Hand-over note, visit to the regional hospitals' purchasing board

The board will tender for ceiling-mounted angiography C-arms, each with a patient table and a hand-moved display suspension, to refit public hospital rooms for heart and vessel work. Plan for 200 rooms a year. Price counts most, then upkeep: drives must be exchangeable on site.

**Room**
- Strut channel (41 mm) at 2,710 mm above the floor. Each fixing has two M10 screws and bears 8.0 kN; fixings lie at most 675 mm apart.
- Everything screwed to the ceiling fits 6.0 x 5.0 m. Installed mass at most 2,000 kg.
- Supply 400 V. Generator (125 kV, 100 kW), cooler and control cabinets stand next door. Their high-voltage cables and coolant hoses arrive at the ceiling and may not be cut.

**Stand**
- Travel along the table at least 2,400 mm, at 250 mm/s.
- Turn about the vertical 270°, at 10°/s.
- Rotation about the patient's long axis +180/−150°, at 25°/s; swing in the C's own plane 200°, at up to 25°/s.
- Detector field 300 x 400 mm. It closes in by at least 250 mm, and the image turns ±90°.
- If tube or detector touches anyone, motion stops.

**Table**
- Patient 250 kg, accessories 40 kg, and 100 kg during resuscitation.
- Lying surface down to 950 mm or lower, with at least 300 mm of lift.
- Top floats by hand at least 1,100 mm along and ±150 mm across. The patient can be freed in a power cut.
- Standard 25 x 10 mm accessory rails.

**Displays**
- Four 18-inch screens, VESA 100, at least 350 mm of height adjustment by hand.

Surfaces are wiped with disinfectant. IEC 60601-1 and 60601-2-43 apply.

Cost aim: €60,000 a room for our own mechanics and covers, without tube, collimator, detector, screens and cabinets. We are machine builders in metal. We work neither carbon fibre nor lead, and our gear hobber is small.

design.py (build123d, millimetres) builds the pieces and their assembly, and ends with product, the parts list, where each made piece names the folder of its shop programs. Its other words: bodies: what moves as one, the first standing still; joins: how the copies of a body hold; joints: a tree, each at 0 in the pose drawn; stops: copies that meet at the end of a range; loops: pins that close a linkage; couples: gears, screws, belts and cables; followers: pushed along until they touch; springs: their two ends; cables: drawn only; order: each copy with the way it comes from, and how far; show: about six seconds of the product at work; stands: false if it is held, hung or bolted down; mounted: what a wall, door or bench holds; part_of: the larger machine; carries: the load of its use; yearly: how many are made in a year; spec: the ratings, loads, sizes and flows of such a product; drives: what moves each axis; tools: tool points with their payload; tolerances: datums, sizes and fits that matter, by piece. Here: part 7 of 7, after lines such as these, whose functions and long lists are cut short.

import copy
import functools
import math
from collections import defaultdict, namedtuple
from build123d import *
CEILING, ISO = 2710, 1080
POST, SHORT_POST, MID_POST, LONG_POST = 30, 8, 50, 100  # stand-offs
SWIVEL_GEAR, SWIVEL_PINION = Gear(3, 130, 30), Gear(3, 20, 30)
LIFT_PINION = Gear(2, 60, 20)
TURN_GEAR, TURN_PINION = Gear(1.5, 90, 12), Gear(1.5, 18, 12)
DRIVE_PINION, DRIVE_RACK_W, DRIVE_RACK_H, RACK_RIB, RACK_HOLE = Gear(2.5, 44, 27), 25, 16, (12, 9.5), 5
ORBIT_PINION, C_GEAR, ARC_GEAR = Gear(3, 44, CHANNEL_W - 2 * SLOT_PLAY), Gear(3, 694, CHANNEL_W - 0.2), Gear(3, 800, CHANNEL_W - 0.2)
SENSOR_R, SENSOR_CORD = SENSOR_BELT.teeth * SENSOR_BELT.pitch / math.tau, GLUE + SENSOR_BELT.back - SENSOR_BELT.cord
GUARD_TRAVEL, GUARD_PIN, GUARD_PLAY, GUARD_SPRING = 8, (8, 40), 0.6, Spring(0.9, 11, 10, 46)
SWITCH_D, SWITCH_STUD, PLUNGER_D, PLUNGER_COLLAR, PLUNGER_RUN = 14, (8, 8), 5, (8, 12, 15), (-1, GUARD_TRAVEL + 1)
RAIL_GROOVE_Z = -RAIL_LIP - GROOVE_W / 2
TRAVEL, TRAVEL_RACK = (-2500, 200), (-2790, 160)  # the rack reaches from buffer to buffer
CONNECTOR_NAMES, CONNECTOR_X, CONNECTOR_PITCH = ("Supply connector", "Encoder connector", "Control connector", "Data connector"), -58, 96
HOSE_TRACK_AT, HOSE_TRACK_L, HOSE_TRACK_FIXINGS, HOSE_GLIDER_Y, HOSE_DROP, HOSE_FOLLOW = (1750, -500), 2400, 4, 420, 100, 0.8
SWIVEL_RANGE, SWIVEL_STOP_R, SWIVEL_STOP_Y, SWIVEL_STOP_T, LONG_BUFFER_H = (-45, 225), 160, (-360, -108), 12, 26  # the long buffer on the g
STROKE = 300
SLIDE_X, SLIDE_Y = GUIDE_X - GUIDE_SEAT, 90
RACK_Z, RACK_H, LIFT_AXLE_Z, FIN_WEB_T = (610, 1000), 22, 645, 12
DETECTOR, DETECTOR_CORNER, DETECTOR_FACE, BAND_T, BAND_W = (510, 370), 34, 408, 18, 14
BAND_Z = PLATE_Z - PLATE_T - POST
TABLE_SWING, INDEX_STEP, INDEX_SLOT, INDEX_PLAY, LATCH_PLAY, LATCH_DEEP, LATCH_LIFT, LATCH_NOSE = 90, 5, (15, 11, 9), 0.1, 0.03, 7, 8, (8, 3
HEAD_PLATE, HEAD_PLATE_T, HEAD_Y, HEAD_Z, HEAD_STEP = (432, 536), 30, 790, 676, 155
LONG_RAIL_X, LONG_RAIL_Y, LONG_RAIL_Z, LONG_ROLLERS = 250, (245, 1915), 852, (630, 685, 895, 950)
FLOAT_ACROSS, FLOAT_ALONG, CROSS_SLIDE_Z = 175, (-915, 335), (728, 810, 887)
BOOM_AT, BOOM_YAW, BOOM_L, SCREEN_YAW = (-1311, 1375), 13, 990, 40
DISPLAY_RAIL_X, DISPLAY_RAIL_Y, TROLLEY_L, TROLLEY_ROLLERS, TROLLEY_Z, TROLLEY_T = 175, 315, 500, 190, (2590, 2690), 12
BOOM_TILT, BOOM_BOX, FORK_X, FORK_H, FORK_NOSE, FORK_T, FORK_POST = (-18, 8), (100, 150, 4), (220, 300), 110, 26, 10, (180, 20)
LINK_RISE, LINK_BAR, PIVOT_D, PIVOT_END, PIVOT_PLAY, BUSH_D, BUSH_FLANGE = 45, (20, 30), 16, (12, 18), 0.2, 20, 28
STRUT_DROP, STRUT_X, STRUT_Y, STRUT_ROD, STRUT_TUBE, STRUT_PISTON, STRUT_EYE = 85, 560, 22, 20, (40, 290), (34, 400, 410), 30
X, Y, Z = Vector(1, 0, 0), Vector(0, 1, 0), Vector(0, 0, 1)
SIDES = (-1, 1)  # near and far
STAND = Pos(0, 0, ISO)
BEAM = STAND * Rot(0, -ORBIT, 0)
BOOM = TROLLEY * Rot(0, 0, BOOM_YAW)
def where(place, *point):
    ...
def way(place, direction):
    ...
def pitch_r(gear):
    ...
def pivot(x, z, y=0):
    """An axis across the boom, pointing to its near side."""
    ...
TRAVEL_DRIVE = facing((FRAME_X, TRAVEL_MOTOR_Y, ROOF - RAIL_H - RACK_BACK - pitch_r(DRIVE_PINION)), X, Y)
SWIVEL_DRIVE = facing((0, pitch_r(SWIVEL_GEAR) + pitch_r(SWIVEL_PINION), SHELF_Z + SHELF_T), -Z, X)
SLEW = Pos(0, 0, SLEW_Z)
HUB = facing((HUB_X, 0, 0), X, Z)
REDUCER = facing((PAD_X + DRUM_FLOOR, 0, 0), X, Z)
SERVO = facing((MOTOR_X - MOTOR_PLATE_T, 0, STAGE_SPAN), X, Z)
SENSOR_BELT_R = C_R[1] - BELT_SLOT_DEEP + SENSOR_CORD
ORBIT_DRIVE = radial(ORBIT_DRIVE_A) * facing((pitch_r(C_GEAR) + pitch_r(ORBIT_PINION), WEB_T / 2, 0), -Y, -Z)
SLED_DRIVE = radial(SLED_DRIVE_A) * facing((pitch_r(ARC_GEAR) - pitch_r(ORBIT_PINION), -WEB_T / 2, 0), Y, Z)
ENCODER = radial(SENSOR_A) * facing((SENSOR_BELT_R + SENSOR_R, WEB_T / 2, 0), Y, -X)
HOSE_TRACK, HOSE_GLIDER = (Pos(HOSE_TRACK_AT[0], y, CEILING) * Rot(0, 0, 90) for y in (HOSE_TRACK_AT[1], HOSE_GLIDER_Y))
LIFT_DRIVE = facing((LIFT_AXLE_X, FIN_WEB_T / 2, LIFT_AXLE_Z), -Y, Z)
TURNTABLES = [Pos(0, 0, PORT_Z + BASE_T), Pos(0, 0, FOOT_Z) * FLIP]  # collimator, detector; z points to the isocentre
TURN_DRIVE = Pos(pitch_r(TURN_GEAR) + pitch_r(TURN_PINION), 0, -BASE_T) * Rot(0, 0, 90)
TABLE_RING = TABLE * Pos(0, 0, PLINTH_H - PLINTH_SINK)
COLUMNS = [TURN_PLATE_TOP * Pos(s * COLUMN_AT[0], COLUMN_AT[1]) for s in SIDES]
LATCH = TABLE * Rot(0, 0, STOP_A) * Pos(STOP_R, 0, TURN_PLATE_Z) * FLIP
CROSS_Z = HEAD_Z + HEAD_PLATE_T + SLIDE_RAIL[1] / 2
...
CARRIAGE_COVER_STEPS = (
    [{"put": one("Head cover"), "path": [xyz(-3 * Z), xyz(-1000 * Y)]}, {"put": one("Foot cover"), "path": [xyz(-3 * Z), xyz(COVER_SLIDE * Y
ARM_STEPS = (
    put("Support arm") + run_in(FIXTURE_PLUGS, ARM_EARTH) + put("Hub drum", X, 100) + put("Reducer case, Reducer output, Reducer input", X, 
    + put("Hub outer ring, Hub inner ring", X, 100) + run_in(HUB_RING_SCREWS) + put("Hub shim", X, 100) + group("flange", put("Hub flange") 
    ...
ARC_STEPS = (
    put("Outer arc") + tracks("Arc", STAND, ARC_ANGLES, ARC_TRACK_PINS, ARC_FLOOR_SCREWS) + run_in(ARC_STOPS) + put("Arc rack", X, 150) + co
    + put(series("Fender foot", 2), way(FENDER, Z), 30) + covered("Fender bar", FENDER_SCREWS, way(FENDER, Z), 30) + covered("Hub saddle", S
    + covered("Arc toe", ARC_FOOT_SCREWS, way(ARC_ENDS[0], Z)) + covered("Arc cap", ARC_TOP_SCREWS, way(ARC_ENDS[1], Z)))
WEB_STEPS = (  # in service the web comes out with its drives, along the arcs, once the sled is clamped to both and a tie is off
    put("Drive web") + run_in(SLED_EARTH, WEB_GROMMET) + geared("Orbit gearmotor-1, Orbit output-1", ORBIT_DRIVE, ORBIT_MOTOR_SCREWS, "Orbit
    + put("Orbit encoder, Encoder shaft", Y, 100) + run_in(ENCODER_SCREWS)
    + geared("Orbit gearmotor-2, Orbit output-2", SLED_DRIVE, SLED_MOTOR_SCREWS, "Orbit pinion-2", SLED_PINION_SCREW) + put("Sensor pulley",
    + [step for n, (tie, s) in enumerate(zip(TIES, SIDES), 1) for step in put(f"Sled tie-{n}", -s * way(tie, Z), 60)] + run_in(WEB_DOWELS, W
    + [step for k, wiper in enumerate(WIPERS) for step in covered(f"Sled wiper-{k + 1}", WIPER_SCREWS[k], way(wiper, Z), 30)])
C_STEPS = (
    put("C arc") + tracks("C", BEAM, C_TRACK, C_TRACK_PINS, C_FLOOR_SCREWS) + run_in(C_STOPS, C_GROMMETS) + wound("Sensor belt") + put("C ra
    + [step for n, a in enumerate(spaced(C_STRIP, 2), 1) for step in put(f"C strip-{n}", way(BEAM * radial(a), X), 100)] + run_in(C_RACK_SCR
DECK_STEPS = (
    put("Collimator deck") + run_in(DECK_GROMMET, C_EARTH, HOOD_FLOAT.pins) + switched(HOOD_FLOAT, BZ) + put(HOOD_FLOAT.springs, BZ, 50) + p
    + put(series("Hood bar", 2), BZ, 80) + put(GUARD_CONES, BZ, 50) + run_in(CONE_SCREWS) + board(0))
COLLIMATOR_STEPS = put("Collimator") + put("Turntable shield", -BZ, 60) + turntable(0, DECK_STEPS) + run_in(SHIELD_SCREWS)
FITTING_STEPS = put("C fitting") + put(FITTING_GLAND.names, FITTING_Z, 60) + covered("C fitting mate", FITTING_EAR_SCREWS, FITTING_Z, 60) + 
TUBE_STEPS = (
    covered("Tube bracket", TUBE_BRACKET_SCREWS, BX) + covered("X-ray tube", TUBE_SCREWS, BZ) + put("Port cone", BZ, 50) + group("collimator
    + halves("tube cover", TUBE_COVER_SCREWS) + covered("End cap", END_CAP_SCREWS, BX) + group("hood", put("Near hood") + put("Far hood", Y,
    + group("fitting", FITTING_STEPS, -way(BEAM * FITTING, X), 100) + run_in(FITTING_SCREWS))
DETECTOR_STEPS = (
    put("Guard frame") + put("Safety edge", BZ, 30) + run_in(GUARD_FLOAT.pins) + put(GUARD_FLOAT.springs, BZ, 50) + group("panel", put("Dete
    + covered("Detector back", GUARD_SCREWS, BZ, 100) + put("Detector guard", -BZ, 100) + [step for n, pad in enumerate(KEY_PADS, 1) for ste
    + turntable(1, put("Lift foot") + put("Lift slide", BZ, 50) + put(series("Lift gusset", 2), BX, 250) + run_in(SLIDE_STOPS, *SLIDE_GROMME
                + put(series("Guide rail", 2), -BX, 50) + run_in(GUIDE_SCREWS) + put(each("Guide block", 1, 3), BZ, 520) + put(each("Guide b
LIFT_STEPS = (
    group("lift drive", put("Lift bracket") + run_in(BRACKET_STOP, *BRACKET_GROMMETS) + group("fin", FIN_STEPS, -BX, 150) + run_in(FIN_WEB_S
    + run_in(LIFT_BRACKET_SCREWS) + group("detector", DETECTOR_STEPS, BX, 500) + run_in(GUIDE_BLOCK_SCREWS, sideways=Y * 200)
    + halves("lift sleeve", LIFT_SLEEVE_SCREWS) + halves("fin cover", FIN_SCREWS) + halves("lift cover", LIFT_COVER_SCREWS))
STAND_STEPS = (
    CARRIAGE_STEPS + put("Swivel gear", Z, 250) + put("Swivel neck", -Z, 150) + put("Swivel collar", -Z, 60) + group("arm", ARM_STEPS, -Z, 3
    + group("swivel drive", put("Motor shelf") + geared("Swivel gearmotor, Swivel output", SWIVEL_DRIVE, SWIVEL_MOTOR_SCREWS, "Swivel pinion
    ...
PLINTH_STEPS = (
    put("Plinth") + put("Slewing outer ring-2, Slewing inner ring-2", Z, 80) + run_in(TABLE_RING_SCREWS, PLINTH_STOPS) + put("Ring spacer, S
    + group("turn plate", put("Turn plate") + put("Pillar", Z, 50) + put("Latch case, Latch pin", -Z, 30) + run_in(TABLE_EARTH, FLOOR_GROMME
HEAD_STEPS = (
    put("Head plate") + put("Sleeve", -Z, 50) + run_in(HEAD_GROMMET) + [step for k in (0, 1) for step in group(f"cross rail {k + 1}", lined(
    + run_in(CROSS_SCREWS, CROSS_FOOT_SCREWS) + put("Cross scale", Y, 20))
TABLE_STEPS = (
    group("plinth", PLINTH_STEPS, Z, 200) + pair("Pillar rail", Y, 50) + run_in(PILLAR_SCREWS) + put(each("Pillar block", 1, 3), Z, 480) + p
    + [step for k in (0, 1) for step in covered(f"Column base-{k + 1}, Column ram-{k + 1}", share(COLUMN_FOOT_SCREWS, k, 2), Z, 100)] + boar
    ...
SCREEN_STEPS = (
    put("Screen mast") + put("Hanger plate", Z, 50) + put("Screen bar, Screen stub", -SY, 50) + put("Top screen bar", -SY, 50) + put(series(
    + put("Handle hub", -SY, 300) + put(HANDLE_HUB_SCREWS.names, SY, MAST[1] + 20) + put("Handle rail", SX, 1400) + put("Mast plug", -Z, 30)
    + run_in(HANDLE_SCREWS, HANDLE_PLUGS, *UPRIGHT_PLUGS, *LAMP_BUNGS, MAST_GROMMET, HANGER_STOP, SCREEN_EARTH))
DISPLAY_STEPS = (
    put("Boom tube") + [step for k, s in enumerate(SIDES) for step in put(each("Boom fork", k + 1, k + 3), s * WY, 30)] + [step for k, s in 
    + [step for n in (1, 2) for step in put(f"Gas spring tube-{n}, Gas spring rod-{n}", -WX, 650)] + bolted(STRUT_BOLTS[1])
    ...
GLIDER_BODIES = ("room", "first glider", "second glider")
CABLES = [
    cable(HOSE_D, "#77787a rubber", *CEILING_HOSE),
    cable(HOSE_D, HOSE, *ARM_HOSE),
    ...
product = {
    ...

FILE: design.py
    "bodies": {body: names + CARRIED[body] for body, names in {
        "room": series("Ceiling rail", 4) + series("Rail track", 8) + one("Travel rack, Outlet plate, Outlet box, Outlet floor, Outlet lid, Hose socket, Display inlet, Festoon track, Festoon clamp, Plinth, Slewing outer ring-2, Swivel scale, Foot switch")
        + one(", ".join(CONNECTOR_NAMES)) + one("Hose track") + series("Track stop", 2),
        "hose glider": one("Hose glider"),
        "carriage": one("Carriage deck, Drive side, Idle side, Hose socket-2, Motor shelf, Swivel stop, Head cover, Foot cover, Travel gearmotor, Swivel gearmotor, Slewing outer ring") + series("Deck beam", 2) + series("End beam", 2),
        "travel pinion": one("Travel output, Drive pinion-1"),
        "swivel pinion": one("Swivel output, Swivel pinion"),
        "arm": one("Support arm, Slewing inner ring, Swivel gear, Swivel neck, Swivel collar, Cable duct, Swivel cowl, Duct cuff, Service cover, Hub drum, Hub outer ring, Reducer case, Motor plate, Rotation motor, Rotation belt, Safety brake"),
        "reducer input": one("Reducer input, Input pulley, Brake rotor"),
        "rotation rotor": one("Rotation rotor, Motor pulley"),
        "arc": one("Outer arc, Hub flange, Hub shim, Hub inner ring, Reducer output, Arc toe, Arc cap, Arc rack, Arc strip, Fender bar, Hub saddle") + series("Fender foot", 2) + ARC_TRACKS,
        "sled": one("Near cheek, Far cheek, Drive web, Orbit encoder, Near sled cover, Far sled cover") + [n for kind in ("Roller block", "Sled tie", "Sled wiper", "Orbit gearmotor", "Hose elbow") for n in series(kind, 2)],
        "orbit pinion": one("Orbit output-1, Orbit pinion-1"),
        "sled pinion": one("Orbit output-2, Orbit pinion-2"),
        "sensor pulley": one("Encoder shaft, Sensor pulley"),
        "C": one("C arc, C rack, Sensor belt, C fitting, C fitting mate, Tube bracket, End cap, X-ray tube, Near tube cover, Far tube cover, Collimator deck, Turntable outer ring, Turntable gearmotor, Interface board")
        + one("Lift bracket, Fin web, Near fin cover, Far fin cover, Lift gearmotor, Port cone, Turntable shield") + series("C strip", 2) + series("Guide block", 4) + C_TRACKS,
        "hood": one("Near hood, Far hood") + series("Hood bar", 2),
        "collimator": one("Collimator, Turntable inner ring, Turntable gear"),
        "collimator pinion": one("Turntable output, Turntable pinion"),
        "lift pinion": one("Lift output, Lift pinion"),
        "lift": one("Lift slide, Lift foot, Lift rack, Near lift cover, Far lift cover, Near lift sleeve, Far lift sleeve, Turntable outer ring-2, Turntable gearmotor-2") + series("Lift gusset", 2) + series("Guide rail", 2),
        "detector": one("Detector plate, Flat detector, Turntable inner ring-2, Turntable gear-2"),
        "guard": one("Guard frame, Safety edge, Detector back, Detector guard") + series("Key pad", len(KEY_PADS)),
        **{body: [] for guard in FLOATS for body in guard.movers},
        "detector pinion": one("Turntable output-2, Turntable pinion-2"),
        "pedestal": one("Turn plate, Pillar, Ring spacer, Slewing inner ring-2, Interface board-2, Release battery") + [n for kind in ("Pillar rail", "Column base", "Lower shroud") for n in series(kind, 2)],
        "latch pin": one("Latch pin"),
        "table head": one("Head plate, Sleeve, Cross scale") + series("Cross track", 4) + series("Pillar block", 4) + [n for kind in ("Column ram", "Sleeve packing", "Inner shroud", "Upper shroud", "Cross rail", "Cross floor track") for n in series(kind, 2)],
        "cross slide": series("Slide end", 2) + series("Slide cheek", 2),
        "top": one("Tabletop, Mattress, Mattress cover, Mattress base, Long scale, Foot deck, Console, Touch display") + series("Long track", 4) + [n for kind in ("Long rail", "Long floor track", "Accessory rail", "Control module") for n in series(kind, 2)],
        "trolley": one("Trolley deck, Boom outer ring, Loom clip") + series("Trolley side", 2) + series("Trolley cover", 2),
        **{body: each("Festoon glider", n) for n, body in enumerate(GLIDER_BODIES[1:], 1)},
        **{body: [f"{kind}-{k + 1}" for kind in ("Boom stem", "Stop lug", "Boom inner ring", "Knuckle cap")] + series("Knuckle cheek", 2, 2 * k + 1) for k, body in enumerate(KNUCKLE_BODIES)},
        "boom beam": one("Boom tube, Near boom cover, Far boom cover, Near barrel cover, Far barrel cover") + series("Boom fork", 4),
        "level link": one("Level link"),
        **{f"strut {part} {n}": each(f"Gas spring {part}", n) for n in (1, 2) for part in ("rod", "tube")},
        "screens": one("Hanger plate, Boom outer ring-2, Screen mast, Screen bar, Screen stub, Top screen bar, Warning lamp, Screw plug, Mast plug, Handle rail, Handle hub") + series("Upright", 2) + series("Screen", 4),
    }.items()},
    "joins": [
        *joined("glue", "Cross rail-1", "Cross scale-1"), *joined("glue", "Long rail-2", "Long scale-1"), *joined("glue", "Slewing outer ring-2", "Swivel scale-1"),
        *joined("glue", "Mattress-1", "Mattress base-1", "Mattress cover-1"), *joined("glue", "Mattress base-1", "Mattress cover-1"),
        *joined("glue", "Near hood-1", "Far hood-1"),  # cemented along the crown, so that nothing drips in
        *joined("glue", "C arc-1", "Sensor belt-1"),
        *joined("glue", "Guard frame-1", "Detector guard-1", "Safety edge-1"), *joined("glue", "Detector back-1", *series("Key pad", len(KEY_PADS))),
        *joined("weld", "Outlet box-1", "Outlet plate-1", "Outlet floor-1"), *joined("weld", "Outlet floor-1", "Hose socket-1"),
        *joined("weld", "Drive side-1", "Hose socket-2"), *joined("weld", "Carriage deck-1", *series("Deck beam", 2)),
        *(join for plate in one("Drive side, Idle side") for join in joined("weld", plate, "Carriage deck-1", *series("Deck beam", 2), *series("End beam", 2))),
        *joined("weld", "Lift foot-1", "Lift slide-1", *series("Lift gusset", 2)), *joined("weld", "Lift slide-1", *series("Lift gusset", 2)),
        *(join for plate in series("Slide cheek", 2) for join in joined("weld", plate, *series("Slide end", 2))),
        *joined("weld", "Trolley deck-1", *series("Trolley side", 2)), *joined("weld", "Boom tube-1", *series("Boom fork", 4)),
        *(join for k in (0, 1) for join in joined("weld", f"Knuckle cap-{k + 1}", f"Boom stem-{k + 1}", *series("Knuckle cheek", 2, 2 * k + 1))),
        *([bush, fork, "press"] for bush, fork in zip(FORK_BUSHES, series("Boom fork", 4))), *joined("press", "Level link-1", *LINK_BUSHES), *joined("clamp", "Festoon track-1", "Festoon clamp-1"),
        *joined("clamp", "Hose track-1", *series("Track stop", 2)),
        *joined("weld", "Screen mast-1", *one("Hanger plate, Screen bar, Screen stub")), *joined("weld", "Screen stub-1", "Top screen bar-1"), *joined("weld", "Screen bar-1", *series("Upright", 2)),
        *joined("weld", "Turn plate-1", "Pillar-1"), *joined("weld", "Head plate-1", "Sleeve-1"), *([f"Stop lug-{n}", f"Boom stem-{n}", "weld"] for n in (1, 2)),
        *PRESSED, *joined("press", "Screen mast-1", "Mast plug-1"), *joined("press", "Hub flange-1", *HUB_PINS), *joined("press", "Outer arc-1", *HUB_PINS),
        *joined("clamp", "Accessory rail-2", *series("Control module", 2), "Console-1"), *joined("rests", "Tabletop-1", "Mattress base-1"),
    ],
    "joints": [  # the controller keeps C, table and floor apart; no axis has its whole range from every pose
        slide("travel", "room", "carriage", (0, 0, CEILING + RAIL_GROOVE_Z), Y, TRAVEL),
        slide("hose glider", "room", "hose glider", where(HOSE_GLIDER), Y, [end * HOSE_FOLLOW for end in TRAVEL]),
        hinge("travel pinion", "carriage", "travel pinion", STAND * TRAVEL_DRIVE),
        hinge("swivel", "carriage", "arm", STAND * SLEW, range=list(SWIVEL_RANGE), after=HEADWARD),
        hinge("swivel pinion", "carriage", "swivel pinion", STAND * SWIVEL_DRIVE),
        hinge("rotation", "arm", "arc", STAND * HUB, range=[-150, 180]),
        hinge("reducer input", "arm", "reducer input", STAND * REDUCER),
        hinge("rotation rotor", "arm", "rotation rotor", STAND * SERVO),
        hinge("sled", "arc", "sled", ORBIT_AXIS, range=[-31, 10]),
        hinge("sled pinion", "sled", "sled pinion", STAND * SLED_DRIVE),
        hinge("orbit", "sled", "C", ORBIT_AXIS, range=[-115, 44]),
        hinge("orbit pinion", "sled", "orbit pinion", STAND * ORBIT_DRIVE),
        hinge("sensor pulley", "sled", "sensor pulley", STAND * ENCODER),
        slide("detector lift", "C", "lift", where(BEAM, SLIDE_X, 0, LIFT_AXLE_Z), -BZ, (0, STROKE)),
        hinge("lift pinion", "C", "lift pinion", BEAM * LIFT_DRIVE),
        *(hinge(f"{load} turn", base, load, BEAM * t, range=[-90, 90]) for t, base, load in zip(TURNTABLES, BASES, LOADS)),
        *(hinge(f"{load} pinion", base, f"{load} pinion", BEAM * t * TURN_DRIVE) for t, base, load in zip(TURNTABLES, BASES, LOADS)),
        slide("detector guard", "detector", "guard", where(BEAM, 0, 0, BAND_Z), BZ, (0, GUARD_TRAVEL)),
        slide("tube guard", "C", "hood", where(BEAM * TURNTABLES[0], 0, 0, POST), -BZ, (0, GUARD_TRAVEL)),
        *(slide(body, guard.base, body, where(BEAM * seat), -way(BEAM * seat, Z), PLUNGER_RUN) for guard in FLOATS for body, seat in zip(guard.movers, guard.switches.seats)),
        slide("table latch", "pedestal", "latch pin", where(LATCH), Z, (0, LATCH_LIFT)),
        hinge("table swivel", "room", "pedestal", TABLE_RING, range=[-TABLE_SWING, TABLE_SWING], after={**PARKED, "table latch": LATCH_LIFT}, holds_by=one("Latch pin, Plinth")),
        slide("table lift", "pedestal", "table head", where(COLUMNS[0]), Z, (-160, 215), after=SCREENS_AWAY),
        slide("float across", "table head", "cross slide", (0, HEAD_Y, CROSS_Z), X, (-FLOAT_ACROSS, FLOAT_ACROSS), after=UPRIGHT_BEAM, holds_by=one("Table brake-1, Cross rail-1")),
        slide("float along", "cross slide", "top", (0, HEAD_Y, LONG_RAIL_Z), Y, FLOAT_ALONG, after=UPRIGHT_BEAM, holds_by=one("Table brake-5, Long rail-1")),
        # The display's travel and both swings are level, and stay by the friction of their seals and rollers.
        slide("display travel", "room", "trolley", (*BOOM_AT, CEILING + RAIL_GROOVE_Z), X, TROLLEY_RUN, after=PARKED),
        hinge("boom swing", "trolley", "boom", BOOM * Pos(0, 0, TROLLEY_Z[0] - TROLLEY_T), range=BOOM_SWING, after=PARKED),
        hinge("boom lift", "boom", "boom beam", BOOM * pivot(0, 0), range=list(BOOM_TILT), after=SCREENS_AWAY, holds_by=one("Gas spring rod, Gas spring tube")),
        hinge("boom head", "boom beam", "boom head", BOOM * pivot(BOOM_L, 0)),
        hinge("level link", "boom", "level link", BOOM * pivot(0, LINK_RISE)),
        *(hinge(f"strut foot {n}", "boom", f"strut rod {n}", BOOM * pivot(0, -STRUT_DROP, s * STRUT_Y)) for n, s in enumerate(SIDES, 1)),
        *(slide(f"strut stroke {n}", f"strut rod {n}", f"strut tube {n}", where(BOOM * strut), way(BOOM * strut, Z), STRUT_RUN) for n, strut in enumerate(STRUTS, 1)),
        hinge("screen swing", "boom head", "screens", BOOM_RINGS[1], range=SCREEN_SWING, after=PARKED),
        *(slide(GLIDER_BODIES[n], "room", GLIDER_BODIES[n], where(GLIDERS[n]), X, [end * n / 3 for end in TROLLEY_RUN]) for n in (1, 2)),
    ],
    "loops": [loop(["level link", "boom head"], BOOM * pivot(BOOM_L, LINK_RISE)), *(loop([f"strut tube {n}", "boom beam"], BOOM * pivot(STRUT_X, 0, s * STRUT_Y)) for n, s in enumerate(SIDES, 1))],
    "followers": [
        {"joint": joint, "between": [plunger, pressed_by], "toward": -1}
        for guard, faces in zip(FLOATS, (each("Hood bar", 1, 1, 2, 2), one("Guard frame") * 4)) for joint, plunger, pressed_by in zip(guard.movers, guard.plungers, faces)
    ],
    "springs": [
        {"copy": name, **{end: [body, xyz(where(BEAM * seat, 0, 0, z))] for end, body, z in zip(("from", "to"), guard.ends, (0, guard.fitted))}}
        for guard in FLOATS for name, seat in zip(guard.springs, guard.pins.seats)
    ],
    "stops": [
        *({"joint": "swivel", "at": end, "between": [*SWIVEL_PIN.names, name]} for end, name in zip(SWIVEL_RANGE, SWIVEL_STOPS.names)),
        {"joint": "detector guard", "at": 0, "between": one("Detector back, Detector plate")},
        {"joint": "detector guard", "at": GUARD_TRAVEL, "between": ["Guard frame-1", GUARD_FLOAT.switches.names[0]]},
        {"joint": "tube guard", "at": 0, "between": ["Hood bar-1", GUARD_CONES[0]]},
        {"joint": "tube guard", "at": GUARD_TRAVEL, "between": ["Hood bar-1", HOOD_FLOAT.switches.names[0]]},
        *({"joint": joint, "at": end, "between": names} for guard in FLOATS for joint, *names in zip(guard.movers, guard.plungers, guard.switches.names) for end in PLUNGER_RUN),
        *({"joint": "boom lift", "at": tilt, "between": one("Gas spring tube, Gas spring rod")} for tilt in BOOM_TILT),
        *({"joint": "table latch", "at": lift, "between": one("Latch pin, Latch case")} for lift in (0, LATCH_LIFT)),
        *({"joint": "table swivel", "at": TABLE_SWING * s, "between": ["Latch case-1", name]} for s, name in zip(SIDES, PLINTH_STOPS.names)),
        {"joint": "float across", "at": -FLOAT_ACROSS, "between": [CROSS_WHEELS.names[0], CROSS_STOPS.names[0]]},
        {"joint": "float across", "at": FLOAT_ACROSS, "between": [CROSS_WHEELS.names[1], CROSS_STOPS.names[1]]},
        {"joint": "float along", "at": FLOAT_ALONG[0], "between": [LONG_WHEELS.names[7], LONG_STOPS.names[3]]},
        {"joint": "float along", "at": FLOAT_ALONG[1], "between": [LONG_WHEELS.names[4], LONG_STOPS.names[2]]},
        {"joint": "display travel", "at": TROLLEY_RUN[0], "between": [TROLLEY_WHEELS.names[0], RAIL_BUFFERS.names[4]]},
        {"joint": "display travel", "at": TROLLEY_RUN[1], "between": [TROLLEY_WHEELS.names[1], RAIL_BUFFERS.names[5]]},
        *({"joint": "boom swing", "at": end, "between": [*LUG_STOPS[0].names, *TROLLEY_STOP.names]} for end in BOOM_SWING),
        *({"joint": "screen swing", "at": end, "between": [*HANGER_STOP.names, *LUG_STOPS[1].names]} for end in SCREEN_SWING),
    ],
    "couples": [
        couple("travel pinion", "travel", math.degrees(1 / pitch_r(DRIVE_PINION)), "Drive pinion-1, Travel rack"),
        couple("swivel pinion", "swivel", SWIVEL_GEAR.teeth / SWIVEL_PINION.teeth, "Swivel pinion, Swivel gear"),
        couple("reducer input", "rotation", REDUCER_RATIO, "Reducer input, Reducer output", unit=True),
        {"follows": "rotation rotor", "drive": "reducer input", "between": one("Motor pulley, Input pulley"), "belt": "Rotation belt-1"},
        couple("sled pinion", "sled", ARC_GEAR.teeth / ORBIT_PINION.teeth, "Orbit pinion-2, Arc rack"),
        couple("orbit pinion", "orbit", -C_GEAR.teeth / ORBIT_PINION.teeth, "Orbit pinion-1, C rack"),
        couple("sensor pulley", "orbit", SENSOR_BELT_R / SENSOR_R, "Sensor pulley, Sensor belt"),
        couple("lift pinion", "detector lift", -math.degrees(1 / pitch_r(LIFT_PINION)), "Lift pinion, Lift rack"),
        *(couple(f"{load} pinion", f"{load} turn", -TURN_GEAR.teeth / TURN_PINION.teeth, f"Turntable pinion-{n}, Turntable gear-{n}") for n, load in enumerate(LOADS, 1)),
        *({"follows": GLIDER_BODIES[n], "drive": "display travel", "ratio": n / 3, "cable": True} for n in (1, 2)),  # the loom draws the gliders along; evenly
        {"follows": "hose glider", "drive": "travel", "ratio": HOSE_FOLLOW, "cable": True},  # the hose draws its glider after it; evenly
    ],
    "drives": [
        drive("travel", "Travel gearmotor, Travel output", 900, 2400, 250),
        drive("swivel", "Swivel gearmotor, Swivel output", 250, 250, 10),  # capped by the amplifier, to spare the gear's flanks
        drive("rotation", "Rotation motor, Rotation rotor", 1600, 3200, 25),
        drive("sled", "Orbit gearmotor-2, Orbit output-2", 1750, 3500, 10),
        drive("orbit", "Orbit gearmotor-1, Orbit output-1", 1550, 3100, 25),
        drive("detector lift", "Lift gearmotor, Lift output", 800, 1200, 90),
        *(drive(f"{load} turn", f"Turntable gearmotor-{n}, Turntable output-{n}", 20, 30, 15) for n, load in enumerate(LOADS, 1)),
        drive("table lift", "Column base, Column ram", 8000, 10000, 40),
    ],
    "tools": [{"on": "Flat detector-1", "at": xyz(where(BEAM, 0, 0, DETECTOR_FACE)), "payload_kg": 0}],  # tube and detector are the stand's whole load
    "carries": [{"on": ["Tabletop-1"], "newtons": 3900}],  # a patient of 250 kg, 100 for resuscitation, 40 of accessories
    "tolerances": {"together": [[cheek, piece] for cheek in ("Near cheek", "Far cheek") for piece in ("Roller block", "Sled tie")] + [["Drive web", "Sled tie"]]},  # the sled's frame is reamed as a set
    "cables": CABLES,
    "order": (
        ceiling_rail(0) + ceiling_rail(1) + group("stand", STAND_STEPS, Y, 1700) + covered("Travel rack", TRAVEL_RACK_SCREWS, -Z, 20) + put("Drive pinion-1", X, 80) + run_in(TRAVEL_PINION_SCREW)
        + CARRIAGE_COVER_STEPS + singly(share(RAIL_BUFFERS, 0, 2))
        + group("outlet", OUTLET_STEPS, -Z, 150) + run_in(OUTLET_SCREWS) + covered("Outlet lid", LID_SCREWS, -Z, 150)
        + covered("Hose track", HOSE_TRACK_SCREWS, -Z, 50) + put("Hose glider", Y, 350) + pair("Track stop", Y, 80) + TABLE_STEPS
        + ceiling_rail(2) + ceiling_rail(3) + group("display", DISPLAY_STEPS, -X, 1000) + singly(share(RAIL_BUFFERS, 1, 2))
        + covered("Festoon track", FESTOON_SCREWS, -Z, 50) + put("Festoon glider-2", -X, 650) + put("Festoon glider-1", -X, 450) + put("Festoon clamp", -X, 280)
        + covered("Display inlet", DISPLAY_INLET_SCREWS, -Z, 50)),
    "show": [
        {"move": {**HEADWARD, "detector lift": 160, "display travel": -120, "boom swing": 15, "boom lift": 7}, "seconds": 1.5},
        {"move": {"swivel": 90, "detector turn": 90, "collimator turn": -90, "table lift": -30, "float along": -100}, "seconds": 1.5},
        {"move": {"rotation": 85, "detector lift": 0}, "seconds": 1.2},
        {"move": {"rotation": -85}, "seconds": 1.6},
        {"move": {"rotation": 0}, "seconds": 1},
        {"move": {"swivel": 0, "detector turn": 0, "collimator turn": 0, "table lift": 0, "float along": 0}, "seconds": 1.2},
        {"move": {"travel": 0, "sled": 0, "orbit": 0, "display travel": 0, "boom swing": 0, "boom lift": 0}, "seconds": 1},
    ],
    "stands": False,
    "mounted": series("Ceiling rail", 4) + one("Outlet plate, Plinth, Festoon track, Hose track, Display inlet") + HOSE_TRACK_SCREWS.names + RAIL_SCREWS.names + OUTLET_SCREWS.names + FESTOON_SCREWS.names + DISPLAY_INLET_SCREWS.names,
    "part_of": "angiography room",  # a whole machine, screwed to the room's ceiling and floor
    "spec": {
        "grams": 1565000,
        "volts": 400,
        "mates": [["Screen bar-1", "VESA 100"]],
        "flows": [{"of": "water", "bar": 3, **{end: xyz(where(BEAM * port, 0, 0, 14)) for end, port in zip(("in", "out"), COOLANT_PORTS)}, "bore": 6},
                  {"of": "water", "bar": 3, **{end: xyz(where(BEAM * port, 0, 0, -4)) for end, port in zip(("in", "out"), PANEL_PORTS)}, "bore": 2}],
    },
}
